**Background**

The buyer supplies cameras to a large maker of home alarm systems, which reviews the contract every year. It needs a small indoor security camera that pans and tilts by itself: it notices a person, turns toward them and follows them. Because supply must survive each review, motors and bearings must be standard types with a second source.

**Goals**

- Keep up with a person who walks at 1 m/s, 3 m away: 20°/s on both axes.
- Pan through at least 300° and tilt through at least 25°.
- From a table 0.7 m high, show a standing adult from waist to head at 1.5 m.
- Give a full-HD picture, and show a person 5 m away in a dark room without lighting it.
- Notice people on every side, also outside the picture.
- Carry speech both ways and connect by Wi-Fi.

**Constraints**

- 50,000 a year.
- At most 110 mm across, 100 mm high and 300 g.
- It stands on a table, hangs on a wall from two 3 mm screws, or hangs under a ceiling. On the wall, a bump of 20 N anywhere on the housing must neither unhook nor damage it.
- No gap over 2 mm at a moving joint, in any pose; children will touch it.
- Supply from a 5 V, 2 A adapter with a USB micro-B plug, whose grip is 10.6 by 8.5 mm. It draws at most 7 W.
- It takes a microSD card, 11 by 15 by 1 mm, that the owner can change.
- Indoor use, 0 to 35 °C.
- The maker moulds plastics and assembles small electronics. Its moulds may have slides but no collapsing cores. Assembly is by hand, with screwdrivers and small presses.

# The design

**What the room asks of the two axes**

A walker at 1 m/s and 3 m crosses at 1/3 rad/s, or 19°/s. From a table, an adult at 1.5 m fills roughly 10° to 38° above level. A lens of 2.8 mm covers about 60° from top to bottom, an estimate to confirm on the first lens. With its axis level it would cut off the head and spend half the picture on the table top. I point the face 45° up and let it tilt 20° down and 10° up. The picture then reaches from about 5° below level to 85° above. Under a ceiling the same angles look down into the room.

The hardest pose for the pan drive is the wall, where the pan axis lies level. The turning part weighs about 2.2 N, and its centre of mass lies, at worst, nearly 8 mm off the axis: 0.017 N m. The tilting head, about 45 g with its centre 23 mm from the axis, asks 0.010 N m.

**A ball that pans, with a head that tilts inside it**

The obvious layout is a head in a fork. At the 110 mm limit, one arm takes a motor 19 mm long with a 10 mm shaft, the other arm some 10 mm, and 71 mm is left for the head. My main board needs 73 by 35 mm, so it would move to the fixed base, and the picture's 24 lines would have to cross 300° of pan.

So the housing itself pans: a 100 mm ball on a low base that continues its outline. Board, speaker and both motors turn with it, and only the head tilts. The 24 lines then cross only 30°. The ball's centre stands 40.5 mm above the table and the rim of the face opening is the highest point, at 90.3 mm.

**Closing the opening and splitting the shell**

At 20° of tilt the edge of the head moves 47.7 × 0.35 = 17 mm along the shell. A spherical skirt, 0.5 mm inside the shell, fills that space. At full downward tilt it still laps the upper edge of the opening by 1.4 mm, and at full upward tilt the lower edge by 1.2 mm.

The opening reaches 5° below level. A level split between the shells would cut its rim in two places. I slope the split 30° down toward the front, so the whole rim lies in the upper shell. At the rear the split rises 25 mm above the centre, which leaves card slot, reset hole and pairing key in the lower shell.

Screws join the shells at the sides and behind. At the front the skirt sweeps past the seam, so two hooks hold there. Their pockets have 45° faces and strip off the mould's core by stretching the shell about 1%, which avoids a collapsing core.

**One small stepper, used twice**

The 24BYJ48 is a standard 5 V geared stepper. It gives 0.012 N m at 90°/s. Direct drive would fall short of the 0.017 N m on the wall. Allowing 15% for driver and mesh, the pan ratio must exceed 0.017 / (0.012 × 0.85) = 1.7; for 20°/s it must stay below 90 / 20 = 4.5.

- Pan: 16 teeth on 58, or 3.63:1. It gives 24.8°/s and 0.037 N m, 2.2 times the need.
- Tilt: 24 teeth on a sector of an 80-tooth circle, or 3.33:1. It gives 27°/s and 0.034 N m, over three times the need.

There are no brakes or encoders. Friction in the motors' gears holds the pose, and the controller counts steps from hard stops 1° beyond each range.

**Carrying the ball upright, sideways and upside down**

A greased plastic ring of 22.5 mm radius could carry the ball, but at a friction of 0.2 it would take 2.2 × 0.2 × 0.0225 = 0.010 N m, over a quarter of the drive. A 6802 ball bearing, 15 by 24 by 5 mm, takes about a tenth of that. The next size down has a 12 mm bore. With the same spindle wall it leaves an 8.6 mm passage, and the harness plug is 10 mm wide.

The outer ring lies between a lip of the chassis and a screwed steel retainer; the inner ring lies between the spindle's shoulder and the base deck. Both hold in either direction, so the camera can hang.

A bump can still rock the ball on one narrow bearing. An acetal ring stands 0.35 mm under the chassis and stops it at 0.9°, just before the 0.7 mm seam closes at 1.0°.

The tilting cradle has 6 mm trunnions, which drop into slots in the chassis under screwed caps.

**Wires through the middle**

The pan needs no endless rotation, so eight loose wires twist inside the hollow spindle and no slip ring is needed. They are pinched round a peg in the base and tied to a post on the chassis, which keeps the twist away from the plugs. The head's 24-way flat cable crosses the tilt axis in a free arch of about 5 mm radius.

**Seeing in the dark and noticing people**

Eight infrared LEDs sit behind a black polycarbonate face that passes infrared. An opaque trim and a foam ring keep their light out of the lens. Four strings at 24 mA take 4 × 0.024 × 5 = 0.5 W. More current would reach further and heat the board more.

Three heat sensors notice people: one in the head, and one on each flank, 110° from the front. They look through HDPE skins only 0.6 mm thick, because a thicker skin absorbs more body heat.

**Letting the heat out**

The processor bears through a silicone pad on a black aluminium spreader. Its fin stands in air that enters by slots beside the speaker and holes in the ball's floor, and leaves at the top of the back. I estimate 69 °C on the main board at night in a 35 °C room.

**Making 50,000 a year**

This volume pays for a mould for each plastic piece.

- Shells, base cup and bezel are ABS; the ball's wall is 1.8 mm.
- Chassis and base deck are glass-filled nylon, for stiffness at the bearing and motors.
- The spindle is acetal, the pinions nylon, and the cradle PC-ABS.
- Retainer and heat spreader are stamped from 0.8 mm sheet.
- Foot ring, pad and foam are die cut.

Slides form the side openings. Crush ribs centre the bearing and grip the motor shafts, so moulding scatter needs no fitting by hand.

**Order of assembly and service**

1. Bearing, retainer, spindle and motors go into the chassis, then the main board and spreader.
2. The motor and harness plugs go in under the board's front edge while it is still open.
3. The cradle drops in with its boards and lens. Caps, tilt pinion, bezel and face follow.
4. The chassis goes into the lower shell, and the upper shell closes over it.
5. Base deck and cup are screwed on from below, and the foot ring covers the cup's screws.

The owner reaches card, reset and pairing key from behind. For repair, four screws reached from outside, and a firm pull at the front hooks, free the upper shell; the base opens under the foot ring.

**Check against the brief**

- Speed, 20°/s: met, 24.8 and 27°/s.
- Travel, 300° and 25°: met, 340° and 30°.
- Adult at 1.5 m from a table: met by calculation; the lens's field is to be confirmed.
- Full HD: to be tested with imager and lens; the processor handles 1080p. Night view at 5 m: to be tested.
- People on every side: missed for someone who walks straight at the camera between two heat zones, which lie up to 44° apart. Before release small radar motion sensors, which respond best to someone coming straight at them and look through ABS, must join the heat sensors. How many it takes to see past boards and motors, on the 0.5 W left below the 7 W limit, is still open. Whoever crosses a zone should be noticed; the reach is to be tested.
- Speech and Wi-Fi: to be tested.
- Size: met, 100 mm across and 90.3 mm high. Mass: met, 250 g.
- Joint gaps, 2 mm: missed at the face. The running gaps are 0.5 mm round the head and 0.7 mm at the base, but at 20° down the flat face sinks behind the lower rim and leaves a wedge about 10 mm wide at its mouth, where a finger can be pinched. Before release the face must become a cap that continues the skirt's sphere of 47.7 mm radius, so that the gap stays 0.5 mm in every pose; a clear window for the lens, stray infrared and the heat sensor's place behind the cap have to be worked out.
- Power, 7 W: not yet shown. The loads' budget comes to 5 V × 1.3 A = 6.5 W at most; the draw has to be measured with every load on.
- Plug and card: met; the recess is 12.6 mm wide, the plug's grip clears the table by 2 mm and the ball by 1 mm, and the card's throat is 12.4 by 2 mm.
- Hanging from two 3 mm screws: met, by keyholes in the base, 6.5 mm wide for the heads and 3.4 mm for the shanks.
- 20 N bump on the wall: missed for damage and, at a hard stop, for unhooking. I estimate 45 N to unhook the camera, varying with friction. A push at the ball's side also turns it with up to 20 × 0.05 = 1 N m, far more than the drive's 0.037 N m, and may harm the gears. Before release pan and tilt each need a clutch that slips above the drive's own torque and below what the gears bear; that limit has to be tested, and room found for the clutches. With the pan at a hard stop no clutch helps: the same push, directed upward, puts 20 / 2 + 1 / 0.04 = 35 N on one keyhole, which holds about 22 N. The keyholes' spring arms must become stiffer, and unhooking then be tested.
- 0 to 35 °C: to be tested at both ends.
- Standard motors and bearing: met, 24BYJ48 and 6802. Second source: met for the bearing, which many makers offer; a second maker of the motor, with the same ratio, shaft and ears, has to be named before release. No collapsing cores: met. Hand assembly: met, with a heated punch in one press for the window of the head's heat sensor.

The model doesn't show these changes yet: it still has the flat face, and it lacks the radar sensors, the clutches and the stiffer spring arms.

Trade-offs that I accept:

- From a high shelf the camera does not see the floor.
- A hand that turns the ball or head upsets the step count until the next homing.

Still open:

- Deck, ring and chassis may each stray 0.1 mm, so the rocking gap can reach 0.65 mm. If it grows past 0.4 mm, the seam touches first. The ring's mould must be matched to the first decks and chassis to keep the gap below that.
- Holding the pose with the motors off, and the flat cable's life, still need tests.

design.py (build123d, millimetres) builds the pieces and their assembly, and ends with product, the parts list, where each made piece names the folder of its shop programs. Its other words: bodies: what moves as one, the first standing still; joins: how the copies of a body hold; joints: a tree, each at 0 in the pose drawn; stops: copies that meet at the end of a range; couples: gears, screws, belts and cables; cables: drawn only; order: each copy with the way it comes from, and how far; show: about six seconds of the product at work; in_place: wound, tied or threaded where it sits; yearly: how many are made in a year; spec: the ratings, loads, sizes and flows of such a product; drives: what moves each axis; tools: tool points with their payload. Part 1 of 3:

FILE: design.py
"""Spherical pan-tilt tracking camera: a ball that turns on a low base, with a camera head that tilts inside it."""

from collections import namedtuple
from math import acos, atan2, copysign, cos, degrees, dist, hypot, pi, radians, sin, sqrt, tan

from build123d import *


# Ball
BALL_R = 50
BALL_Z = 40.5  # the centre, where both axes cross
WALL = 1.8
ROOM_R = BALL_R - WALL
RUN_GAP, PAN_GAP = 0.5, 0.7  # round the head, and in the seam above the base
FACE_RISE = 45  # the camera's axis above level
SPLIT_SLOPE = 30  # the seam between the shells dips toward the front
PAN_RANGE = (-170, 170)
TILT_RANGE = (-20, 10)
OVERRUN = 1  # the hard stops lie this far beyond each range
DRAFT = 0.5
LEAD_IN = 0.3
PLAY = 0.1
GRIP = 0.08  # interference, on the diameter, of fits that a shoulder or catch secures
CRUSH, CRUSH_RIB, CRUSH_RIBS = 0.2, 1.2, 6  # interference, width and count of the ribs that centre the bearing

# Thread-forming screws and their bosses
SCREW, PILOT, CLEAR, HEAD_ROOM, BOSS = 2, 1.6, 2.3, 4.4, 4.4
HARD_PILOT = 1.7  # in glass-filled nylon and PC-ABS
MOTOR_SCREW, MOTOR_PILOT, MOTOR_BOSS = 2.9, 2.5, 6
BOSS_CORE = 2.4

# Base cup
FOOT_Z, CUP_FLOOR, BASE_TOP, RIM_LAND = 1, 2.6, 10.8, 0.3
FOOT_RING_R, FOOT_RING_T = (24.2, 29.2), 1.5
BASE_SCREW_R, BASE_SCREW_TURNS = 26.7, (-90, 55, 125)
BASE_SCREW_Z, SEAT_D = 3.2, 7
WALL_SCREW, KEYHOLE_X, KEYHOLE_RUN, KEYHOLE_HEAD, KEYHOLE_SHANK = 3, 20, 7, 6.5, 3.4  # for two 3 mm wall screws
KEYHOLE_PAD, KEYHOLE_PAD_AT = (24, 25, 0.8), (21, -1.5)
DETENT_ARM, DETENT_ROOT, DETENT_SLIT, DETENT_NOSE, DETENT_RAMPS = 4, 11, 1, 0.6, (30, 25)  # about 20 N to hang the camera, 45 N to take it down
PORT_Y, PORT_WALL, PORT_W = 30.2, 1.2, 12.6  # recess for the 10.6 x 8.5 grip of a USB micro-B plug
USB_OPENING = (8, 3.2)  # USB micro-B
MIC_TURN, MIC_NOTCH = -29, (1, 0.8)
MIC_R, MIC_Z, MIC_D, MIC_H, MIC_RAMP, MIC_PADS_R = 31.8, 8.2, 4, 1.5, 20, 26.5
BOOT_D, BOOT_BORE, BOOT_LIP = 5.4, 3.7, (2.8, 0.8)

# Status lights
LIGHT_TURN, LIGHT_L, LIGHT_MID = 17, 14, 1.4
LIGHT_END = 1  # pointed ends would not fill
LIGHT_IN, LED_R, PIPE_W, PIPE_Z, PIPE_T = 36, 27.5, 4.6, 6.2, 1.5

# Base board and deck
BASE_BOARD_Z, THIN_BOARD = 4.2, 0.8
BASE_BOARD_R, BASE_BOARD_W, BASE_BOARD_REAR, WAIST_R = 30.6, 38, 29.9, 7
DECK_Z, DECK_TOP = 8.2, 9.5
DECK_RIB, DECK_RIB_H, SIDE_RIB_H, SIDE_RIB_TURNS = 1.6, 2.6, 1.5, (-20, 200)
HUB_R, KEY_W, KEY_H, KEY_TURN = 8.75, 1.6, 1.4, 90
CABLE_SLOT, CABLE_SLOT_Y = (10.8, 3.2), -1.2  # the harness's plug passes through
ANCHOR_AT, ANCHOR_D, ANCHOR_GUARD, ANCHOR_GAP = (8, -12), 3.2, 2, 1.1
THRUST_R, THRUST_RIB = (21.5, 23.5), (1.2, 1)
THRUST_GAP = 0.35  # more than deck, ring and chassis stray together, 0.1 each
STOP_RIB_R, STOP_LUG_R, STOP_TOP, STOP_LAP = (14.3, 20.6), (13.3, 19.7), 11.1, 1.1

# Pan bearing 6802, spindle and retainer
BEARING_BORE, BEARING_D, BEARING_W, BEARING_RING = 15, 24, 5, 1.45
BEARING_Z = 11.8
BEARING_TOP = BEARING_Z + BEARING_W
HOUSING_R, LIP_R, LIP_T = 13.8, 10.8, 1.2
SPINDLE_BORE, SPINDLE_SCREW_R, SPINDLE_SCREW_TURN = 11.6, 5.2, 30
GEAR_Z, GEAR_W, GEAR_WEB, GEAR_DISH = 18.2, 3.8, 1.6, 12
RETAINER_T, RETAINER_X, RETAINER_EAR = 0.8, 17.4, 7

# Gearing
MODULE, PRESSURE_ANGLE, BACKLASH, MESH_ROOM = 0.5, 20, 0.1, 0.1
PAN_PINION_TEETH, PAN_TEETH, PINION_TEETH, TILT_TEETH = 16, 58, 24, 80
PAN_SHIFT, PINION_COLLAR = 0.4, 1.4  # the small pinion's teeth are shifted out, in modules, and the spindle's in
PINION_PLAY, PINION_RIB, PINION_RIB_L, PINION_RIB_X, PINION_CRUSH = 0.04, 0.8, 2.5, 1.1, 0.15
SECTOR_TEETH = range(-6, 5)  # counted from the one in mesh
PAN_CENTRES, TILT_CENTRES = (MODULE * count / 2 + MESH_ROOM for count in (PAN_PINION_TEETH + PAN_TEETH, PINION_TEETH + TILT_TEETH))
PAN_MOTOR_TURN, PAN_CAN_TURN, PAN_MOTOR_Z = 46, 40, 28  # the shaft's bearing from the spindle, and the can's from the shaft
TILT_MOTOR_DIP, TILT_MOTOR_X = 15, -20.5

# Geared stepper 24BYJ48, 1:32
CAN_D, CAN_H, SHAFT_OFFSET = 24, 19, 6
EAR_PITCH, EAR_W, EAR_T, EAR_HOLE = 31, 6.4, 0.8, 3.1
NOSE_D, NOSE_H = 9, 1.5
SHAFT_D, SHAFT_L, SHAFT_IN, FLATS, FLATS_L = 5, 10, 5.5, 3, 6
COVER_W, COVER_OUT, COVER_GAP = 12, 15, 1.5
MOTOR_STEP, STEP_RATE = 5.625 / 32, 512  # degrees a half step, and half steps a second
MOTOR_TORQUE, MOTOR_PULL_OUT = 0.012, 0.02  # N m at that rate, and at 100 half steps a second
DRIVE_YIELD = 0.85  # what the driver's drop and one mesh leave

# Chassis
BODY_Z, BODY_FLOOR, FLOOR_OPENING = BASE_TOP + PAN_GAP, 1.6, 24
PLATE_Z = BODY_Z + BODY_FLOOR
PLATE_TOP = PLATE_Z + WALL
PLATE_R, PLATE_FRONT, PLATE_REAR = 39, -27, 37.5
SPIGOT_W, SPIGOT_H, SPIGOT_KEY = 2, 1, 3
CHASSIS_SCREW_R, CHASSIS_SCREW_TURNS, CHASSIS_BOSS_TOP = 28, (-135, -45, 62, 118), 18
HEAD_SINK, SINK_CONE = 0.5, 35  # the heads of the chassis screws turn 0.9 above the deck
UPRIGHT_X, UPRIGHT_T, UPRIGHT_TOP, CAP_SCREW_Y = 33.5, 2, 44.5, 6.2
CAP_T, CAP_TONGUE, CAP_RELIEF = 2, 1.8, 0.4
POST_D, POST_CORE, THREAD_DEPTH = 5, 2.8, 7
MAIN_POSTS = [(-UPRIGHT_X, 12.8), (UPRIGHT_X, 12.8), (-11.5, 34), (11.5, 34)]
MOTOR_WALL_Y, MOTOR_WALL_T, MOTOR_RAIL, MOTOR_BOSS_L = (12.8, 29), 1.8, (4, 0.7), 5.8
RIB_T, TIE_TOP, MOTOR_TIE = 1.2, 21, 2.4
CABLE_POST, CABLE_POST_X, CABLE_POST_TOP, CABLE_TIE_Z = (3, 1.8), 23, 40, 36.5
CABLE_TIE, CABLE_TIE_HEAD, HARNESS_WIRE = (2.5, 1), (4.2, 3.2), 0.6
TILT_STOP_Y, TILT_STOP_L, TILT_STOP_W, TILT_STOP_LAP = (-15.5, 0), 7, 2, 4.5

# Shells
OPENING_R, RIM_R, RIM_H, RIM_RELIEF = 35.5, 38.4, 0.55, 0.2
LAP_T, LAP_H = 0.8, 1.1
SHELL_SCREW_R, SHELL_SCREW_TURNS, SHELL_SEAT, WELL_D, WELL_LIP = 45, (0, 45, 135, 180), 2.5, 6.8, 12
SHELL_PILOT_DEPTH = 11
SEAM_HOOK_TURNS, SEAM_HOOK_ARC, SEAM_HOOK_T, SEAM_HOOK_TOP, SEAM_CATCH, SEAM_BARB, SEAM_KEY = (-135, -45), 8, 1, 4.2, 2.6, 0.3, 3
SEAM_RELEASE = 45  # between the hooks' catch faces and the mould's pull
FLANK_TURN, FLANK_DIP = 110, 5  # the flank windows lie just behind the ball's outline
FLANK_D, FLANK_HOLE, FLANK_STRETCH, FLANK_ROOM = 12, 11.2, 4.4, (13.5, 7.4)  # window and hole are ovals, longer than high by the stretch
FLANK_SEAT, FLANK_CONE, FLANK_BARB, FLANK_BOARD_R = 48, 24, 0.35, 40.1
FLANK_NIB, NIB_ARC = 0.28, 30
FRESNEL_T, HDPE_INDEX = 0.6, 1.53  # the skin of flank window and dome; a thicker one would swallow body heat
FACET_D, FACET_ZONE, FACET_DRAFT = 3.1, 0.7, 20
FLANK_FACETS, FLANK_PITCH, DOME_FACETS, DOME_PITCH = 4, 3.3, 6, 3.15  # a level row in each flank window, a ring in the dome
SPEAKER_DIP, SPEAKER_SEAT = 14, 45.9
GRILLE_D, GRILLE_SLOT, GRILLE_PITCH, GRILLE_SLOTS = 19, 1.1, 2.8, 5
INLET, OUTLET = (21, -22.5, 8), (10, 10, 16)  # vents in the grille's pattern, on each side: across, up, length
FLOOR_VENT_D, FLOOR_VENT_R, FLOOR_VENT_TURNS = 6, 33, (-110, -90, -70)
CARD_THROAT, CARD_LAND, CARD_LIP, CARD_PAD = (12.4, 2), 45.6, 44.9, 18  # for a microSD card of 11 x 15 x 1, whose socket strays 0.6 sideways and 0.3 in height
CARD_DISH, CARD_DISH_Y, CARD_DISH_LOW, DISH_SLOPE = (14, 11), 46.5, 9.4, 30  # bares 3.5 mm of the ejected card
SWITCH_X, SWITCH_YS, SWITCH_REACH, SWITCH_DROP, SWITCH_LEDGE = 13, (40.8, 38.4), 2.1, 0.7, (6.4, 1.6)  # reset, pairing
SWITCH_GAP = 0.6  # before each plunger, which strays 0.4 fore and aft in the shell
RESET_THROAT, RESET_PAD, FUNNEL_FLARE = (1.6, 1.6), 4, 8  # for a paper clip
KEY, KEY_FLANGE, KEY_COLLAR, KEY_SEAT, KEY_UP, KEY_PROUD = (6, 3.4), (7.4, 4.8, 1), (8.6, 5.8), 43.7, -10.7, 1.2
KEY_STEM, KEY_STEM_Z = 2.4, (11.1, 13.3)  # the width of its upright face, and its edges above the ball's centre
KEY_LEG, KEY_LEG_X, KEY_LEG_L, KEY_FOOT, KEY_FOOT_UP, KEY_RIB = 1.6, 2, 16, (3.6, 4, 0.3), 5.8, 1  # the key's hairpin spring
ANTENNA, ANTENNA_TURN, ANTENNA_DIP = (16, 8, 0.3), 17, 16

# Head; its z is the camera's axis, from the ball's centre
HEAD_R, HEAD_WALL = ROOM_R - RUN_GAP, 1.6
FACE_Z, FACE_R, FACE_T = 32.5, 31, 1.6
FACE_BACK = FACE_Z - FACE_T
GROOVES, GROOVE_FIRST, GROOVE_PITCH, GROOVE_W, GROOVE_DEPTH = 5, 31.6, 0.7, 0.36, 0.25
LEDGE_R, FACE_KEY = 29, (1.4, 2.4, 1.2)
FACE_HOOK_TURNS, FACE_HOOK_ARC, FACE_HOOK_T, FACE_HOOK_L, FACE_BARB, FACE_RAMP = (70, 110, 250, 290), 8, 1, 5.5, 0.4, 1.6
FACE_HOOK_ROOM = 0.15  # past each barb, so that it springs home; the light barrier takes up the play
SKIRT_EDGE = [(-60, 23.6), (0, 27), (42, 17), (60, 17)]  # just enough to fill the opening at both ends of the tilt
BEZEL_SCREW_R, BEZEL_LUG, BEZEL_SEAT, BEZEL_POST, BEZEL_SOCKET = 27.2, 6.8, 29, 28, 0.6
BEZEL_SCREW_TURNS = (45, 135, 225, 315)
TRIM_D, TRIM_FUNNEL, TRIM_BORE, TRIM_PROUD, TRIM_DEPTH = 20, 17.6, 14.8, 0.3, 1.2
EYE_Y, EYE_D, EYE_LENS, EYE_DIP = 18, 9, 6, 0.4
DOME_Y, DOME_D, DOME_H = -19, 11, 1.8
DOME_WALL, DOME_SHIFT = 0.8, 2.5  # the sensor stands so far above the dome's axis, and looks down through it
STAKE_D, STAKE_HEAD, STAKE_R, STAKE_TURNS, STAKE_EAR = 1.5, (2.8, 0.7), 7.6, (0, 180, 270), 4.4
FLANGE_W, FLANGE_T, EYE_PIPE, EYE_PIPE_Z = 1.1, 1.1, 3, 25.8
BARRIER_D, BARRIER_T = 21, 3

# Cradle
CRADLE_Z, CRADLE_TOP, CRADLE_R = 18.4, 20, 30
ARM_X, ARM_OUT, ARM_W, ARM_HUB, TAIL_R = 26.6, 29.2, 26, 6.5, 23.5
BRACE_T, BRACE_TOP = 1.6, 26.8
SECTOR_OUT, SECTOR_RIM = 29.9, 17.4
RING_REST = (6, -23.3)  # rib under the front motion sensor: length, place
TRUNNION_D, TRUNNION_BORE, TRUNNION_END, SHOULDER_D = 6, 3, 35.3, 8
COLLAR_BORE, COLLAR_D, COLLAR_TOP = 14.6, 17.8, 27.6
LEAD_WAY = (10, -12.6)  # notch for the ring board's plug: width, inner end

# Boards
BOARD_T, BOARD_HOLE, WIRE_PITCH = 1, 2.2, 3.6
RING_Z, RING_R, RING_BORE, RING_SCREW_X = 22.4, 24.2, 18.6, 21
IR_LED_R, IR_LED_TURNS = 14, (-45, -15, 15, 45, 135, 165, 195, 225)
SENSOR_Z, SENSOR_BOARD, SENSOR_SCREWS = 7.5, (38, 26), (31, 19)
MAIN_Z, MAIN_T, MAIN_R, MAIN_FRONT, MAIN_W = 53, 1.2, 44.2, 13, 55
MAIN_WING, CARD_TAB = (36.7, 9.6, 23), (16.6, 45)
CARRIER, CARRIER_UP, CARRIER_WIRES = (15, 15), 2, 7.8
CHIP_AT, CHIP_W, CHIP_H, PAD_T, PAD_SQUEEZE = (0, 30), 10, 0.9, 1.5, 0.3
SPREADER_T, SPREADER_BEND, SPREADER_W, SPREADER_FOOT = 0.8, 45, 11, 6.6
SPREADER_SPAN, SPREADER_WING, SPREADER_NECK, SPREADER_CORNER = (-12, 6), (48, 6.5), 0.4, 0.8
FIN_H, FIN_BEVEL = 19.5, 7
SPREADER_RISE = CHIP_H + PAD_T - PAD_SQUEEZE

# Connectors and switches: x, y, turn, on the top side; each mouth faces its own -y
Spot = namedtuple("Spot", "x y turn top")
USB_SPOT, BASE_SPOT = Spot(0, BASE_BOARD_REAR - 2.75, 180, True), Spot(0, 14.5, 0, True)
MAIN_BASE_SPOT, MAIN_FLAT_SPOT = Spot(20, 16.4, 0, False), Spot(0, 18, 0, True)
MAIN_PAN_SPOT, MAIN_TILT_SPOT = Spot(9.5, 16.4, 0, False), Spot(-10.5, 16.4, 0, False)
MAIN_SPEAKER_SPOT, CARD_SPOT = Spot(-21, 33, -90, True), Spot(0.4, 36.3, 180, False)
MAIN_FLANK_SPOTS = [Spot(side * 31.3, 19.3, side * 90, True) for side in (-1, 1)]
COAX_SPOTS = [Spot(20, 34.5, 180, True), Spot(24, 16.5, 0, True)]
SWITCH_SPOTS = [Spot(side * SWITCH_X, y, 180, False) for side, y in zip((-1, 1), SWITCH_YS)]
SENSOR_FLAT_SPOT, SENSOR_RING_SPOT, FILTER_SPOT = Spot(0, 7, 180, False), Spot(7, -9.6, 0, False), Spot(-7, -9.6, 0, False)
RING_SPOT = Spot(10.5, -15, 0, False)
SOCKET_H, SOCKET_MOUTH, SOCKET_BACK, SOCKET_WALL, PLUG_IN, PLUG_OUT = 2.95, 2.6, 1.7, 0.5, 3.3, 1.7  # JST SH, 1 mm pitch
FLAT_SOCKET, FLAT_MOUTH, FLAT_Z, FLAT_SLOT = (15.1, 5.6, 2), 4.4, 0.8, (12.6, 0.4)  # 24 ways, 0.5 mm pitch
UPRIGHT_SOCKET, UPRIGHT_BACK, UPRIGHT_SLOT_Y = (15.3, 4.3, 5.5), 1.4, -0.4
LOOP_R, LOOP_Z = 5.2, 24  # the flat cable's arch, above the ball's centre
USB_SHELL, USB_MOUTH = (7.5, 5, 2.5), 3.4
CARD_SOCKET, CARD_MOUTH, CARD_ROOM, CARD_DROP = (13.85, 15.95, 1.68), 8.1, (11.2, 14.3, 1.2), 0.95  # microSD, push-push

# Optics and sensors
LENS_D, LENS_GLASS, LENS_PUPIL, LENS_FRONT = 14, 10.5, 6, 31.6
LENS_THREAD, LENS_PITCH, LENS_HEAD, LENS_L, LENS_BORE = 12, 0.5, 5.5, 15.5, 7  # M12 x 0.5
HOLDER_W, HOLDER_BOX, HOLDER_H, HOLDER_PITCH, HOLDER_LUG = 17, 5, 13.5, 20, 4.6
HOLDER_ROOM, ACTUATOR, FILTER = (13.5, 2.6), (10, 9, -8), (9, 0.5)
PYRO_D, PYRO_H, PYRO_FLANGE, PYRO_PINS, PYRO_PIN = 8.3, 4.5, (9.2, 0.4), 2.54, (0.45, 2.5)  # TO-5 can
PYRO_HOLE, PYRO_STANDOFF, PYRO_ELEMENT, PYRO_TAB, PYRO_TAB_TURN = 0.7, 1, 3.4, (5.6, 0.8), 135
SPEAKER_D, SPEAKER_H, SPEAKER_RIM, SPEAKER_RIM_H = 28, 5, 2, 0.6
SPEAKER_TRAY, SPEAKER_FLOOR, SPEAKER_CUP, SPEAKER_VENT = 2.6, 22, 13.5, 2.2

ARC = "arc"
Via = namedtuple("Via", "a b")
UP = (Align.CENTER, Align.CENTER, Align.MIN)
CUT = Mode.SUBTRACT


def polar(radius, angle):
    return radius * cos(radians(angle)), radius * sin(radians(angle))


def leg(radius, other):
    return sqrt(radius**2 - other**2)


def girth(radius, z):
    """Radius, at height z, of a sphere about the ball's centre."""
    return leg(radius, z - BALL_Z)


def crown(radius, rise):
    """Radius of the sphere whose cap is so wide and so high."""
    return (radius**2 + rise**2) / (2 * rise)


def lean(height, draft=DRAFT):
    return abs(height) * tan(radians(draft))


def outline(*corners, on=Plane.XZ, centre=(0, 0)):
    """A closed sketch. ARC between two corners is an arc about the centre; a Via is a point that an arc passes."""
    edges, start, way = [], corners[0], None
    for corner in (*corners[1:], corners[0]):
        if corner == ARC:
            way = ARC
        elif isinstance(corner, Via):
            way = tuple(corner)
        else:
            if way == ARC:
                a, b = Vector(start) - Vector(centre), Vector(corner) - Vector(centre)
                way = Vector(centre) + (a + b).normalized() * a.length
            edges.append(Edge.make_line(start, corner) if way is None else Edge.make_three_point_arc(start, way, corner))
            start, way = corner, None
    with BuildSketch(on) as sketch:
        make_face(edges)
    return sketch.sketch


def section(frame):
    """The plane in which a shape is drawn that is revolved about the frame's z."""
    return Plane(frame * Plane.XZ.location)


def boss(d, root, tip, draft=DRAFT, mode=Mode.ADD):
    """A drafted round boss, or a cored hole: d across at its tip, wider toward its root."""
    radii = d / 2 + lean(tip - root, draft), d / 2
    with Locations((0, 0, min(root, tip))):
        Cone(*(radii if root < tip else radii[::-1]), abs(tip - root), align=UP, mode=mode)


def bore(d, z0, z1, mode=CUT):
    with Locations((0, 0, min(z0, z1))):
        Cylinder(d / 2, abs(z1 - z0), align=UP, mode=mode)


def pilot_hole(d, entry, end):
    """A drafted hole for a thread-forming screw, d across at half its depth."""
    boss(d - lean(end - entry), entry, end, mode=CUT)


def mouth(d, z, inward):
    """The lead-in of a bore that opens at z."""
    boss(d, z, z + inward * LEAD_IN, 45, CUT)


def rib(a, b, thick, root, tip):
    """A drafted rib from point a to point b."""
    middle, run = (Vector(a) + Vector(b)) / 2, Vector(b) - Vector(a)
    faces = []
    for z, more in ((root, 2 * lean(tip - root)), (tip, 0)):
        with BuildSketch(Plane.XY.offset(z)) as level:
            with Locations(middle):
                Rectangle(run.length + more, thick + more, rotation=degrees(atan2(run.Y, run.X)))
        faces.append(level.sketch)
    loft(faces, ruled=True)


def crush_rib(d, z0, z1):
    """A round rib in a seat; it gives way to what comes from z1, whatever the moulding's scatter."""
    start = z1 - copysign(LEAD_IN, z1 - z0)
    bore(d, z0, start, Mode.ADD)
    boss(d - 2 * LEAD_IN, start, z1, 45)


def crush_ribs(seat_d, tip_d, z0, z1):
    """They centre a bearing's ring."""
    with PolarLocations(tip_d / 2 + copysign(CRUSH_RIB / 2, seat_d - tip_d), CRUSH_RIBS):
        crush_rib(CRUSH_RIB, z0, z1)


def sweep_round(turns, arc, *corners, mode=Mode.ADD, at=Pos(0, 0)):
    """A profile that is revolved through a short arc at each of several places."""
    for turn in turns:
        revolve(outline(*corners, on=section(at * Rot(0, 0, turn - arc / 2))), Axis.Z.located(at), arc, mode=mode)


def oval(height, z, stretch=FLANK_STRETCH):
    """A section of a flank window, or of its hole."""
    with BuildSketch(Plane.XY.offset(z)) as level:
        SlotCenterToCenter(stretch, height)
    return level.sketch


def facet(frame, radius, focus, *rims):
    """A Fresnel lens inside a skin of that radius: a hyperbolic zone out to each rim."""
    spread, bend = HDPE_INDEX**2 - 1, focus * (HDPE_INDEX - 1)
    sag = lambda r: (sqrt(bend**2 + spread * r**2) - bend) / spread
    corners, inner = [], 0
    for rim in rims:
        sunk = PLAY / 2 if rim == rims[-1] else -PLAY / 5
        at = lambda r: (r, leg(radius, r) + sag(r) - sag(rim) + sunk)
        start = inner + lean(sag(rim) - sag(inner), FACET_DRAFT) if inner else 0
        corners += [at(start), Via(*at((start + rim) / 2)), at(rim)]
        inner = rim
    revolve(outline(*corners, (0, radius + 2 * PLAY), on=section(frame)), Axis.Z.located(frame))


def facets(centre, radius, element, spots):
    """Each throws the part of the room that lies beyond it on a heat sensor's element."""
    for x, y in spots:
        out = Vector(x, y, leg(radius, hypot(x, y)))
        facet(Plane(centre, z_dir=out).location, radius, (out + centre - element).length, FACET_ZONE * FACET_D / 2, FACET_D / 2)


def teeth(count, numbers, phase=0, shift=0):
    """Corners of involute teeth, for an outline."""
    pitch = MODULE * count / 2
    middle, thick = pitch + shift * MODULE, MODULE * (pi / 2 + 2 * shift * tan(radians(PRESSURE_ANGLE))) - BACKLASH / 2
    base, root, tip = pitch * cos(radians(PRESSURE_ANGLE)), middle - 1.25 * MODULE, middle + MODULE

    def involute(r):
        angle = acos(min(base / r, 1))
        return tan(angle) - angle

    def half(r):
        return degrees(thick / (2 * pitch) + involute(pitch) - involute(r))

    flank = [root, base, middle, tip] if base > root else [root, middle, tip]
    corners = []
    for number in numbers:
        for side, radii in ((-1, flank), (1, flank[::-1])):
            points = [polar(r, phase + 360 * number / count + side * half(r)) for r in radii]
            corners += [Via(*p) if r == middle else p for r, p in zip(radii, points)]
    return corners


def seat(spot, thickness):
    """Where a part stands on a board."""
    return Pos(spot.x, spot.y, thickness if spot.top else 0) * Rot(0, 0, spot.turn) * Rot(0, 0 if spot.top else 180, 0)


def looking(turn, dip):
    """A frame at the ball's centre whose z looks outward, so far round from the front and so far down; its y is up."""
    return Rot(0, 0, turn) * Rot(90 + dip, 0, 0)


BALL = Pos(0, 0, BALL_Z)
HEAD = BALL * Rot(90 - FACE_RISE, 0, 0)
SHELL = BALL * Rot(SPLIT_SLOPE, 0, 0)
LEVEL = Rot(-SPLIT_SLOPE, 0, 0)  # the room's directions, seen from a shell
OPENING = Rot(90 - FACE_RISE - SPLIT_SLOPE, 0, 0)
REAR = looking(180, 0)
FLANKS = [looking(side * FLANK_TURN, FLANK_DIP) for side in (-1, 1)]
SPEAKER_WAY = looking(180, SPEAKER_DIP)
FLIP = Rot(0, 180, 0)
CARD_UP, SWITCH_UP = MAIN_Z - BALL_Z - CARD_DROP, MAIN_Z - BALL_Z - SWITCH_DROP  # above the ball's centre
RESET_LAND, KEY_LAND = (y + SWITCH_REACH + SWITCH_GAP for y in SWITCH_YS)
KEY_PLACE = Pos(SWITCH_X, KEY_SEAT, KEY_UP) * REAR
GRILLE_UP = -ROOM_R * sin(radians(SPEAKER_DIP + SPLIT_SLOPE))
PAN_SHAFT, PAN_MOTOR = (Pos(*polar(PAN_CENTRES, PAN_MOTOR_TURN), PAN_MOTOR_Z) * Rot(0, 0, turn + 90) * FLIP for turn in (PAN_MOTOR_TURN, PAN_CAN_TURN))
TILT_MOTOR = BALL * Pos(TILT_MOTOR_X, *polar(TILT_CENTRES, -TILT_MOTOR_DIP)) * Rot(0, -90, 0)
EARS = [Pos(side * EAR_PITCH / 2, -SHAFT_OFFSET, 0) for side in (-1, 1)]
BASE_SCREWS = [polar(BASE_SCREW_R, turn) for turn in BASE_SCREW_TURNS]
SPINDLE_SCREWS = [polar(SPINDLE_SCREW_R, SPINDLE_SCREW_TURN + 120 * k) for k in range(3)]
CHASSIS_SCREWS = [polar(CHASSIS_SCREW_R, turn) for turn in CHASSIS_SCREW_TURNS]
FLOOR_VENTS = [polar(FLOOR_VENT_R, turn) for turn in FLOOR_VENT_TURNS]
RETAINER_SCREWS = [(-RETAINER_X, 0), (RETAINER_X, 0)]
CAP_SCREWS = [(x * UPRIGHT_X, y * CAP_SCREW_Y) for x in (-1, 1) for y in (-1, 1)]
SHELL_SCREWS = [polar(SHELL_SCREW_R, turn) for turn in SHELL_SCREW_TURNS]
BEZEL_SCREWS = [polar(BEZEL_SCREW_R, turn) for turn in BEZEL_SCREW_TURNS]
RING_SCREWS = [(-RING_SCREW_X, 0), (RING_SCREW_X, 0)]
SENSOR_POSTS = [(x * SENSOR_SCREWS[0] / 2, y * SENSOR_SCREWS[1] / 2) for x in (-1, 1) for y in (-1, 1)]
HOLDER_SCREWS = [(-HOLDER_PITCH / 2, 0), (HOLDER_PITCH / 2, 0)]
PYRO_LEADS = [polar(PYRO_PINS, turn) for turn in (180, 270, 0)]
PYRO_Y = DOME_Y + DOME_SHIFT
STAKES = [polar(STAKE_R, turn) for turn in STAKE_TURNS]
FLANK_SPOTS = [*[((k - (FLANK_FACETS - 1) / 2) * FLANK_PITCH, 0) for k in range(FLANK_FACETS)], *[(0, side * leg(FLANK_PITCH, FLANK_PITCH / 2)) for side in (-1, 1)]]
DOME_SPOTS = [(0, 0), *[polar(DOME_PITCH, 360 * k / DOME_FACETS - 90) for k in range(DOME_FACETS)]]
MICROPHONE = Rot(0, 0, MIC_TURN) * Pos(0, -MIC_R, MIC_Z) * Rot(90, 0, 0)
STOP_HALF = (180 - PAN_RANGE[1] - OVERRUN) / 2  # half the angle of the stop rib, and of its lug
BASE_BOARD_TOP = BASE_BOARD_Z + THIN_BOARD
USB_Z = BASE_BOARD_TOP + USB_SHELL[2] / 2


def light_window(top, turn=0, play=0):
    """A status light's window, deepest in its middle."""
    end = LIGHT_L / 2 - play
    return outline((-end, top), (-end, BASE_TOP - LIGHT_END), Via(0, BASE_TOP - LIGHT_MID), (end, BASE_TOP - LIGHT_END), (end, top), on=section(Rot(0, 0, turn)).offset(LIGHT_IN))


def sound_port(reach=BALL_R):
    """The microphone's notch in the rim; its floor ramps down to the boot."""
    floor = BASE_TOP - MIC_NOTCH[1]
    mouth_r = girth(BALL_R, floor) - LEAD_IN
    return outline((MIC_R + MIC_D, BODY_Z), (MIC_R + MIC_D, floor - lean(mouth_r - MIC_R - MIC_D, MIC_RAMP)), (mouth_r, floor), (reach, floor), (reach, BODY_Z), on=section(Rot(0, 0, MIC_TURN - 90)))


def stop_block(inner, outer, turn, z):
    """The plan of the pan stop's rib and lug."""
    return outline(polar(inner, turn - STOP_HALF), polar(outer, turn - STOP_HALF), ARC, polar(outer, turn + STOP_HALF), polar(inner, turn + STOP_HALF), ARC, on=Plane.XY.offset(z))


def make_port_room():
    """The recess for the power plug, open through foot and rim, and the opening to its socket."""
    with BuildPart() as room:
        with BuildSketch(Plane.XZ.offset(-PORT_Y - PORT_WALL)):
            Rectangle(PORT_W, 2 * BODY_Z)
        extrude(amount=-BALL_R / 2, taper=-1)
        with BuildSketch(Plane.XZ.offset(-PORT_Y + PLAY)):
            with Locations((0, USB_Z)):
                RectangleRounded(*USB_OPENING, 0.8)
        extrude(amount=-2 * PORT_WALL)
    return room.part


def keyholes():
    """On a wall the front points down, so the pan's dead sector faces the ceiling. Slits free an arm beside each keyhole, whose nose shuts behind the screw."""
    seat_y, (hold, enter), edge = -KEYHOLE_RUN / 2, DETENT_RAMPS, KEYHOLE_SHANK / 2
    tip, touch, arm = WALL_SCREW / 2 - DETENT_NOSE, polar(WALL_SCREW / 2, hold), KEYHOLE_HEAD / 2
    nose_y, end = seat_y + touch[1] + lean(touch[0] - tip, 90 - hold), seat_y + 2 * PLAY - DETENT_SLIT
    nose = [(edge, nose_y - lean(edge - tip, 90 - hold)), (tip, nose_y), (tip, nose_y + LEAD_IN), (edge, nose_y + LEAD_IN + lean(edge - tip, 90 - enter))]
    with BuildSketch(Plane(Rot(0, 0, 180))) as holes:  # its y points down the wall
        with Locations((-KEYHOLE_X, 0)):
            SlotCenterToCenter(KEYHOLE_RUN, KEYHOLE_SHANK, rotation=90)
            Polygon(*nose[::-1], align=None, mode=CUT)
            with Locations((0, -seat_y)):
                Circle(KEYHOLE_HEAD / 2)
            with Locations((0, end)):
                Rectangle(arm + DETENT_ARM + DETENT_SLIT / 2, DETENT_SLIT, align=Align.MIN)
            for x, start in ((arm - DETENT_SLIT / 2, -seat_y), (arm + DETENT_ARM + DETENT_SLIT / 2, end)):
                with Locations((x, (start + DETENT_ROOT) / 2)):
                    SlotOverall(DETENT_ROOT - start, DETENT_SLIT, rotation=90)
        mirror(about=Plane.YZ)
    return holes.sketch


def make_base_cup():
    edge = girth(BALL_R, BASE_TOP - RIM_LAND)
    with BuildPart() as cup:
        # The box round the plug's recess
        with BuildSketch(Plane.XY.offset(BASE_TOP)):
            with Locations((0, PORT_Y + lean(BASE_TOP))):
                Rectangle(PORT_W + 2 * HEAD_WALL, BALL_R / 2, align=(Align.CENTER, Align.MIN))
        extrude(amount=FOOT_Z - BASE_TOP, taper=-DRAFT)
        # Pads lead the pull of the wall screws into the bowl
        with BuildSketch(Plane.XY.offset(CUP_FLOOR - PLAY)):
            with Locations(*[(side * KEYHOLE_PAD_AT[0], KEYHOLE_PAD_AT[1]) for side in (-1, 1)]):
                RectangleRounded(*KEYHOLE_PAD[:2], 3)
        extrude(amount=KEYHOLE_PAD[2] + PLAY)
        with Locations(BALL):
            Sphere(BALL_R - WALL / 2, mode=Mode.INTERSECT)
        revolve(outline((0, FOOT_Z), (girth(BALL_R, FOOT_Z), FOOT_Z), ARC, (edge, BASE_TOP - RIM_LAND), (edge, BASE_TOP), (girth(ROOM_R, BASE_TOP), BASE_TOP), ARC,
                        (girth(ROOM_R, CUP_FLOOR), CUP_FLOOR), (0, CUP_FLOOR), centre=(0, BALL_Z)), Axis.Z)
        add(make_port_room(), mode=CUT)
        # Recess for the foot ring, which hides the screws
        with BuildSketch(Plane.XY.offset(FOOT_RING_T)):
            Circle(FOOT_RING_R[1] + PLAY)
            Circle(FOOT_RING_R[0] - PLAY, mode=CUT)
        extrude(amount=-FOOT_RING_T, mode=CUT)
        with Locations(*BASE_SCREWS):
            boss(SEAT_D, CUP_FLOOR - PLAY, BASE_BOARD_Z, 2)
            boss(HEAD_ROOM, FOOT_Z, BASE_SCREW_Z, 1, CUT)
            bore(CLEAR, FOOT_Z, BASE_BOARD_Z)
        extrude(keyholes(), amount=BASE_BOARD_Z, dir=(0, 0, 1), mode=CUT)
        for turn in (-LIGHT_TURN, LIGHT_TURN):
            extrude(light_window(BODY_Z, turn), amount=BALL_R - LIGHT_IN, mode=CUT)
        extrude(sound_port(), amount=MIC_NOTCH[0] / 2, both=True, mode=CUT)
    return cup.part


def make_light_guide():
    top, under = BASE_TOP, BASE_TOP - LIGHT_MID
    knee, brow = girth(ROOM_R, PIPE_Z) - 0.3, girth(ROOM_R, under) - 0.3
    with BuildPart() as guide:
        extrude(light_window(top, play=PLAY), amount=BALL_R - LIGHT_IN)
        with Locations(BALL):
            Sphere(BALL_R, mode=Mode.INTERSECT)
        # It fans out from the pipe to the ends of the window
        half = [(PIPE_W / 2, -LIGHT_IN), (LIGHT_L / 2, -leg(girth(ROOM_R, BASE_TOP), LIGHT_L / 2)), (LIGHT_L, -BALL_R)]
        extrude(outline(*half, *[(-x, y) for x, y in half[::-1]], on=Plane.XY), amount=BODY_Z, both=True, mode=Mode.INTERSECT)
        # The pipe runs down the wall to a mirror facet over its LED
        extrude(outline((-brow, top), (-brow, under), (-knee, PIPE_Z), (-LED_R + 1, PIPE_Z), (-LED_R + 1, PIPE_Z + 0.5), (-LED_R, PIPE_Z + PIPE_T),
                        (-knee + 0.7, PIPE_Z + PIPE_T), (-LIGHT_IN + 0.2, top), on=Plane.YZ), amount=PIPE_W / 2, both=True)
    return guide.part


def make_foot_ring():
    with BuildPart() as ring:
        bore(2 * FOOT_RING_R[1], 0, FOOT_RING_T, Mode.ADD)
        bore(2 * FOOT_RING_R[0], 0, FOOT_RING_T)
    return ring.part


def make_microphone_boot():
    """It leads from the capsule, whose back is its origin, to the cup's wall."""
    with BuildPart() as boot:
        bore(BOOT_D, -BOOT_LIP[1], 2 * BOOT_D, Mode.ADD)
        with Locations(Pos(0, BALL_Z - MIC_Z, -MIC_R) * Rot(-90, 0, 0)):
            Sphere(ROOM_R, mode=Mode.INTERSECT)
        bore(BOOT_BORE, 0, 2 * BOOT_D)
        bore(BOOT_LIP[0], -BOOT_LIP[1], 0)
    return boot.part


def make_base_board():
    with BuildPart() as board:
        with BuildSketch():
            Circle(BASE_BOARD_R)
            with Locations((0, BASE_BOARD_REAR)):
                Rectangle(BASE_BOARD_W, 3 * BASE_BOARD_R, align=(Align.CENTER, Align.MAX), mode=Mode.INTERSECT)
            with GridLocations(2 * KEYHOLE_X + 2, 0, 2, 1):  # room for the heads of the wall screws
                SlotCenterToCenter(KEYHOLE_RUN, 2 * WAIST_R, rotation=90, mode=CUT)
            with Locations(*BASE_SCREWS):
                Circle(BOARD_HOLE / 2, mode=CUT)
        extrude(amount=THIN_BOARD)
    return board.part


def make_base_deck():
    seat_r, rib_r = BEARING_BORE / 2 + PLAY, THRUST_R[0] - PLAY
    with BuildPart() as deck:
        revolve(outline((0, DECK_Z), (girth(ROOM_R, DECK_Z) - 0.3, DECK_Z), (girth(ROOM_R, DECK_Z + 0.6) - 0.3, DECK_Z + 0.6), (girth(ROOM_R, DECK_Z + 0.6) - 0.3, DECK_TOP),
                        (rib_r, DECK_TOP), (rib_r, DECK_TOP + THRUST_RIB[1] - LEAD_IN), (rib_r - LEAD_IN, DECK_TOP + THRUST_RIB[1]),
                        (rib_r - THRUST_RIB[0], DECK_TOP + THRUST_RIB[1]), (rib_r - THRUST_RIB[0] - PLAY, DECK_TOP),
                        (HUB_R + 0.4, DECK_TOP), (HUB_R + PLAY, BEARING_Z), (seat_r + LEAD_IN, BEARING_Z), (seat_r, BEARING_Z - LEAD_IN), (seat_r, DECK_TOP), (0, DECK_TOP)), Axis.Z)
        with Locations(Rot(0, 0, KEY_TURN) * Pos(seat_r - 0.6, 0, DECK_TOP)):
            Box(2, KEY_W, KEY_H, align=UP)
        extrude(stop_block(*STOP_RIB_R, 90, DECK_TOP), amount=STOP_TOP - DECK_TOP)
        with Locations(*BASE_SCREWS):
            boss(BOSS, DECK_Z, BASE_BOARD_TOP, 1)
        # Deep ribs run from the hub to the screws; shallow ones pass over the heads of the wall screws
        for turns, depth in ((BASE_SCREW_TURNS, DECK_RIB_H), (SIDE_RIB_TURNS, SIDE_RIB_H)):
            for turn in turns:
                rib(polar(HUB_R - 1, turn), polar(BASE_SCREW_R - 1.5, turn), DECK_RIB, DECK_Z, DECK_Z - depth)
        # The harness goes round a peg and is pinched on both sides of it, so that no twist reaches its plug
        with Locations(ANCHOR_AT):
            boss(ANCHOR_D, DECK_Z, BASE_BOARD_TOP + LEAD_IN, 1)
            with GridLocations(ANCHOR_D + 2 * ANCHOR_GAP + ANCHOR_GUARD, 0, 2, 1):
                boss(ANCHOR_GUARD, DECK_Z, BASE_BOARD_TOP + LEAD_IN, 1)
        with Locations(*BASE_SCREWS):
            bore(HARD_PILOT, BASE_BOARD_TOP, DECK_TOP)
        with BuildSketch(Plane.XY.offset(DECK_Z)):
            with Locations(*SPINDLE_SCREWS):
                Circle(CLEAR / 2)
            with Locations((0, CABLE_SLOT_Y)):
                RectangleRounded(*CABLE_SLOT, 0.6)
            with Locations(Rot(0, 0, MIC_TURN) * Pos(0, -MIC_PADS_R)):
                Rectangle(BOOT_D + 2 * LEAD_IN, BALL_R / 2, align=(Align.CENTER, Align.MAX))
            with Locations((0, PORT_Y - 2 * PLAY)):  # this notch clocks the deck in the cup
                Rectangle(PORT_W + 2 * HEAD_WALL + 4 * PLAY, BALL_R / 2, align=(Align.CENTER, Align.MIN))
            with PolarLocations(LIGHT_IN, 2, -90 - LIGHT_TURN, 4 * LIGHT_TURN):
                Rectangle(7, PIPE_W + 1)
        extrude(amount=DECK_TOP - DECK_Z, mode=CUT)
        slot = [e for e in deck.edges().filter_by(Plane.XY) if abs(e.center().Y - CABLE_SLOT_Y) < CABLE_SLOT[1] / 2 + PLAY and abs(e.center().X) < CABLE_SLOT[0] / 2 + PLAY]
        fillet([e for e in slot if e.center().Z < DECK_TOP + PLAY], LEAD_IN)
    return deck.part


def make_thrust_ring():
    """The bearing alone carries the ball. Only when a hand rocks it does the chassis's pilot ring come down on this one, before the seam closes."""
    (inner, outer), height = THRUST_R, PLATE_Z - SPIGOT_H - THRUST_GAP - DECK_TOP
    with BuildPart() as ring:
        revolve(outline((inner + LEAD_IN, 0), (outer, 0), (outer, height - LEAD_IN), (outer - LEAD_IN, height), (inner + LEAD_IN, height), (inner, height - LEAD_IN), (inner, LEAD_IN)), Axis.Z)
    return ring.part


def make_spindle():
    seat_r, top = (BEARING_BORE - PLAY) / 2, GEAR_Z + GEAR_W
    with BuildPart() as spindle:
        extrude(outline(*teeth(PAN_TEETH, range(PAN_TEETH), PAN_MOTOR_TURN, -PAN_SHIFT), on=Plane.XY.offset(GEAR_Z)), amount=GEAR_W)
        revolve(outline((0, DECK_TOP), (seat_r - LEAD_IN, DECK_TOP), (seat_r, DECK_TOP + LEAD_IN), (seat_r, BEARING_TOP), (HUB_R, BEARING_TOP), (HUB_R + PLAY, GEAR_Z), (0, GEAR_Z)), Axis.Z)
        crush_ribs(2 * seat_r, BEARING_BORE + CRUSH, BEARING_TOP, BEARING_Z)
        boss(2 * GEAR_DISH, top, GEAR_Z + GEAR_WEB, 3, CUT)
        boss(SPINDLE_BORE, top, DECK_TOP, mode=CUT)
        with Locations(*SPINDLE_SCREWS):
            boss(BOSS - 0.4, DECK_TOP, GEAR_Z + GEAR_WEB)
            pilot_hole(PILOT, top, DECK_TOP)
        with Locations(Rot(0, 0, KEY_TURN) * Pos(seat_r - 1, 0, DECK_TOP)):
            Box(3, KEY_W + PLAY, KEY_H + 2 * PLAY, align=UP, mode=CUT)
    return spindle.part


def make_pinion(count=PINION_TEETH, shift=0, collar=0):
    tip = MODULE * (count / 2 + 1 + shift)
    with BuildPart() as pinion:
        extrude(outline(*teeth(count, range(count), 180 / count, shift), on=Plane.XY), amount=FLATS_L)
        if collar:
            bore(2 * (tip + PLAY), 0, collar, Mode.ADD)
        for z, way in ((0, 1), (FLATS_L, -1)):  # the teeth slide into mesh endwise
            revolve(outline((tip - LEAD_IN, z), (tip + LEAD_IN, z), (tip + LEAD_IN, z + way * 2 * LEAD_IN)), Axis.Z, mode=CUT)
        with BuildSketch():  # slips on a 5 mm shaft with two flats
            Circle((SHAFT_D + PINION_PLAY) / 2)
            Rectangle(2 * SHAFT_D, FLATS + PINION_PLAY, mode=Mode.INTERSECT)
        extrude(amount=FLATS_L, mode=CUT)
        chamfer(pinion.faces().sort_by(Axis.Z)[0].inner_wires()[0].edges(), LEAD_IN)
        # Short ribs grip only once the teeth are in mesh; they take about 70 N
        for places in ((2 * PINION_RIB_X, FLATS + PINION_RIB - PINION_CRUSH, 2, 2), (SHAFT_D + PINION_RIB - PINION_CRUSH, 0, 2, 1)):
            with GridLocations(*places):
                crush_rib(PINION_RIB, FLATS_L, FLATS_L - PINION_RIB_L)
    return pinion.part


def make_pan_pinion():
    """A collar on the motor's side ties its teeth and its thin rim together."""
    return make_pinion(PAN_PINION_TEETH, PAN_SHIFT, PINION_COLLAR)


def make_bearing_retainer():
    with BuildPart() as retainer:
        with BuildSketch() as plan:
            Circle(HOUSING_R)
            SlotCenterToCenter(2 * RETAINER_X, RETAINER_EAR)
            fillet([v for v in plan.vertices() if abs(hypot(v.X, v.Y) - HOUSING_R) < PLAY and abs(v.Y) > 1], 2)
            Circle(LIP_R, mode=CUT)
            with Locations(*RETAINER_SCREWS):
                Circle(CLEAR / 2, mode=CUT)
        extrude(amount=RETAINER_T)
    return retainer.part

def make_chassis():
    seat_r, spigot_r, low = (BEARING_D + PLAY) / 2, FLOOR_OPENING - PLAY, BEARING_Z - LIP_T
    pan_posts = [tuple((PAN_MOTOR * ear).position)[:2] for ear in EARS]
    shaft, upper_ear = TILT_MOTOR.position, max(((TILT_MOTOR * ear).position for ear in EARS), key=lambda p: p.Z)
    wall_x, wall_top = TILT_MOTOR_X - MOTOR_RAIL[1] - MOTOR_WALL_T / 2, upper_ear.Z + MOTOR_BOSS / 2 + LEAD_IN
    with BuildPart() as chassis:
        with BuildSketch(Plane.XY.offset(PLATE_Z)):
            Circle(PLATE_R)
            with Locations((0, (PLATE_FRONT + PLATE_REAR) / 2)):
                Rectangle(3 * PLATE_R, PLATE_REAR - PLATE_FRONT, mode=Mode.INTERSECT)
        extrude(amount=WALL)
        # Underside: pilot ring and key for the lower shell, lug of the pan stop. The ring's face stands over the thrust ring
        revolve(outline((spigot_r - SPIGOT_W, PLATE_Z), (spigot_r - SPIGOT_W + PLAY, PLATE_Z - SPIGOT_H), (spigot_r - LEAD_IN, PLATE_Z - SPIGOT_H),
                        (spigot_r, PLATE_Z - SPIGOT_H + LEAD_IN), (spigot_r, PLATE_Z)), Axis.Z)
        with Locations((0, -spigot_r, PLATE_Z - SPIGOT_H)):
            Box(SPIGOT_KEY, 1.6, SPIGOT_H, align=UP)
        extrude(stop_block(*STOP_LUG_R, -90, STOP_TOP - STOP_LAP), amount=PLATE_Z - STOP_TOP + STOP_LAP)
        # Bearing housing with its ribs
        boss(2 * HOUSING_R, PLATE_Z, low, 1)
        boss(2 * HOUSING_R, PLATE_TOP, BEARING_TOP, 1)
        for turn in (0, 180, *CHASSIS_SCREW_TURNS[:2]):
            rib(polar(HOUSING_R - 1, turn), polar(CHASSIS_SCREW_R - 1, turn), RIB_T, PLATE_TOP, BEARING_TOP - LEAD_IN)
        with Locations(*RETAINER_SCREWS):
            boss(BOSS + 1.6, PLATE_TOP, BEARING_TOP, 1)
            boss(BOSS, PLATE_Z, BEARING_Z, 1)
        with Locations(*CHASSIS_SCREWS):
            boss(BOSS, PLATE_TOP, CHASSIS_BOSS_TOP, 1)
        # Uprights, and two stops for the tail of each arm of the cradle
        for side in (-1, 1):
            x, arm = side * UPRIGHT_X, side * (ARM_X + ARM_OUT) / 2
            rib((x, -CAP_SCREW_Y), (x, MAIN_POSTS[0][1]), UPRIGHT_T, PLATE_TOP, UPRIGHT_TOP)
            for y, run in zip(TILT_STOP_Y, (-TILT_STOP_L, TILT_STOP_L)):
                rib((arm, y), (arm, y + run), TILT_STOP_W, PLATE_TOP, BALL_Z - leg(TAIL_R, y) + TILT_STOP_LAP)
            rib((arm, RIB_T), (x, RIB_T), RIB_T, PLATE_TOP, TIE_TOP)
        with Locations(*CAP_SCREWS):
            boss(BOSS + 0.2, PLATE_TOP, UPRIGHT_TOP)
        r = TRUNNION_D / 2 + PLAY
        extrude(outline((-r, BALL_Z), Via(0, BALL_Z - r), (r, BALL_Z), (r + lean(3), UPRIGHT_TOP - LEAD_IN), (r + LEAD_IN, UPRIGHT_TOP), (-r - LEAD_IN, UPRIGHT_TOP),
                        (-r - lean(3), UPRIGHT_TOP - LEAD_IN), on=Plane.YZ), amount=PLATE_R, both=True, mode=CUT)
        with Locations(*MAIN_POSTS):
            boss(POST_D, PLATE_TOP, MAIN_Z)
        with Locations(*pan_posts):
            boss(MOTOR_BOSS, PLATE_TOP, PAN_MOTOR_Z)
        for post in pan_posts:  # each is tied to its neighbour
            rib(post, min(CAP_SCREWS + MAIN_POSTS, key=lambda other: dist(post, other)), MOTOR_TIE, PLATE_TOP, PAN_MOTOR_Z - RUN_GAP)
        # The harness is tied to this post
        rib(*[(CABLE_POST_X + side * CABLE_POST[0] / 2, -CABLE_POST[1] / 2) for side in (-1, 1)], CABLE_POST[1], PLATE_TOP, CABLE_POST_TOP)
        # Wall of the tilt motor: a square rail for the can, a half seat for its nose, a boss for each ear
        rib((wall_x, MOTOR_WALL_Y[0]), (wall_x, MOTOR_WALL_Y[1]), MOTOR_WALL_T, PLATE_TOP, wall_top)
        extrude(outline((shaft.Y - SHAFT_D / 2 - LEAD_IN, shaft.Z), (MOTOR_WALL_Y[1] + 1, shaft.Z), (MOTOR_WALL_Y[1] + 1, MAIN_Z),
                        (shaft.Y - SHAFT_D / 2 - LEAD_IN - lean(MAIN_Z - shaft.Z), MAIN_Z), on=Plane.YZ.offset(wall_x)), amount=MOTOR_WALL_T, both=True, mode=CUT)
        with Locations((TILT_MOTOR_X, upper_ear.Y, PLATE_TOP)):
            Box(MOTOR_WALL_T, MOTOR_RAIL[0], wall_top - PLATE_TOP, align=(Align.MAX, Align.CENTER, Align.MIN))
        rib((wall_x, MAIN_POSTS[0][1]), MAIN_POSTS[0], RIB_T, PLATE_TOP, TIE_TOP)
        with Locations(*[TILT_MOTOR * ear for ear in EARS]):
            boss(2 * MOTOR_SCREW, MOTOR_RAIL[1] + 1, MOTOR_BOSS_L, 1)
        with Locations((TILT_MOTOR_X - MOTOR_BOSS_L, upper_ear.Y, PLATE_TOP)):
            Box(MOTOR_BOSS_L - 1, MOTOR_RAIL[0], 2, align=(Align.MIN, Align.CENTER, Align.MIN))
        with Locations(TILT_MOTOR):
            bore(NOSE_D + PLAY, -1, MOTOR_BOSS_L)
            with Locations(*EARS):
                bore(MOTOR_PILOT, 0, MOTOR_BOSS_L)
        # Bearing seat, pilot holes, and cores under the tall bosses
        bore(2 * seat_r, BEARING_Z, BEARING_TOP)
        mouth(2 * seat_r, BEARING_TOP, -1)
        crush_ribs(2 * seat_r, BEARING_D - CRUSH, BEARING_Z, BEARING_TOP - LEAD_IN)
        bore(2 * LIP_R, low, BEARING_Z)
        with Locations(*RETAINER_SCREWS, *CHASSIS_SCREWS):
            bore(HARD_PILOT, low, CHASSIS_BOSS_TOP)
        for places, top, pilot, core in ((CAP_SCREWS, UPRIGHT_TOP, HARD_PILOT, BOSS_CORE), (MAIN_POSTS, MAIN_Z, HARD_PILOT, POST_CORE), (pan_posts, PAN_MOTOR_Z, MOTOR_PILOT, MOTOR_BOSS - 2.6)):
            with Locations(*places):
                boss(core, PLATE_Z, top - THREAD_DEPTH, mode=CUT)
                pilot_hole(pilot, top, top - THREAD_DEPTH)
    return chassis.part


def make_trunnion_cap():
    with BuildPart() as cap:
        with BuildSketch():
            SlotCenterToCenter(2 * CAP_SCREW_Y, BOSS + 0.2, rotation=90)
            with GridLocations(0, 2 * CAP_SCREW_Y, 1, 2):
                Circle(CLEAR / 2, mode=CUT)
        extrude(amount=CAP_T)
        # A relief on each side of the tongue lets the cradle's shoulder turn free, whichever way round the cap lies
        with Locations((0, 0, BALL_Z - UPRIGHT_TOP)):
            Cylinder(SHOULDER_D / 2 + CAP_RELIEF, 2 * BOSS, rotation=(0, 90, 0), mode=CUT)
        # The tongue drops into the upright's slot and closes the bearing
        half = TRUNNION_D / 2
        extrude(outline((-half, CAP_T), (-half, LEAD_IN - CAP_TONGUE), (LEAD_IN - half, -CAP_TONGUE), (half - LEAD_IN, -CAP_TONGUE), (half, LEAD_IN - CAP_TONGUE), (half, CAP_T), on=Plane.YZ),
                amount=UPRIGHT_T / 2, both=True)
        with Locations((0, 0, BALL_Z - UPRIGHT_TOP)):
            Cylinder(TRUNNION_D / 2 + PLAY, 2 * BOSS, rotation=(0, 90, 0), mode=CUT)
    return cap.part


def level_plane(x, y, z):
    """An upright plane in the shell, which faces the rear."""
    return Plane(LEVEL * Pos(x, y, z) * REAR)


def rear_pad(x, width, land, lip, floor):
    """A pad with an upright land, and a lip under the level of the floor; from there it runs down into the wall along the mould's pull."""
    rib((x, (LEVEL * Pos(0, lip, floor - 1)).position.Y), (x, BALL_R), width, -BALL_R / 2, 0)
    extrude(outline((BALL_R / 2, 0), (lip, 0), (lip, floor), (land, floor), (land, BALL_R), (BALL_R / 2, BALL_R), on=Plane(LEVEL * Plane.YZ.location).offset(x)), amount=width / 2 + LEAD_IN, both=True, mode=CUT)


def funnel(x, land, z, throat):
    """Its floor is level, and its roof rises with the mould's slide; it leads what is pushed in to the throat."""
    faces = []
    for run in (0, BALL_R - land):
        with BuildSketch(level_plane(x, land + run, z - throat[1] / 2)) as level:
            Rectangle(throat[0] + 2 * lean(run, FUNNEL_FLARE), throat[1] + lean(run, SPLIT_SLOPE + 2 * DRAFT), align=(Align.CENTER, Align.MIN))
        faces.append(level.sketch)
    loft(faces, ruled=True)


def make_rear_rooms():
    """The dish and the funnel of the card, the funnel of the reset pin, and the guide of the key."""
    with BuildPart() as rooms:
        with BuildSketch(level_plane(0, CARD_DISH_Y, CARD_DISH_LOW)):
            RectangleRounded(*CARD_DISH, 1, align=(Align.CENTER, Align.MIN))
        extrude(amount=BALL_R - CARD_DISH_Y, taper=-DISH_SLOPE)
        funnel(0, CARD_LAND, CARD_UP, CARD_THROAT)
        funnel(-SWITCH_X, RESET_LAND, SWITCH_UP, RESET_THROAT)
        with BuildSketch(Plane(KEY_PLACE).offset(-PLAY)):
            SlotOverall(KEY[0] + 2 * PLAY, KEY[1] + 2 * PLAY)
        extrude(amount=BALL_R - KEY_SEAT, taper=-DRAFT)
    return rooms.part


def make_flank_hole():
    """An oval, which clocks its window, with a conical seat."""
    with BuildPart() as hole:
        extrude(oval(FLANK_HOLE, FLANK_SEAT), amount=-WALL)
        extrude(oval(FLANK_HOLE, FLANK_SEAT), amount=BALL_R - FLANK_SEAT, taper=-FLANK_CONE)
    return hole.part


def rear_slots(vent, grille=False):
    """They run parallel to the seam, as the mould's slide does."""
    x, z, length = vent
    with BuildSketch(Plane(REAR).offset(BALL_R / 2)) as slots:
        for k in range(GRILLE_SLOTS):
            up = (k - (GRILLE_SLOTS - 1) / 2) * GRILLE_PITCH
            with Locations((-x, z + up), (x, z + up)):
                SlotOverall(length, GRILLE_SLOT)
            if grille:
                with Locations((0, GRILLE_UP + up)):
                    SlotOverall(2 * leg(GRILLE_D / 2, up / cos(radians(SPEAKER_DIP + SPLIT_SLOPE))), GRILLE_SLOT)
    return slots.sketch


def seam_catch(r):
    """The height of a seam hook's sloping catch face at this radius."""
    return SEAM_CATCH + (r - ROOM_R - SEAM_BARB) / tan(radians(SEAM_RELEASE))
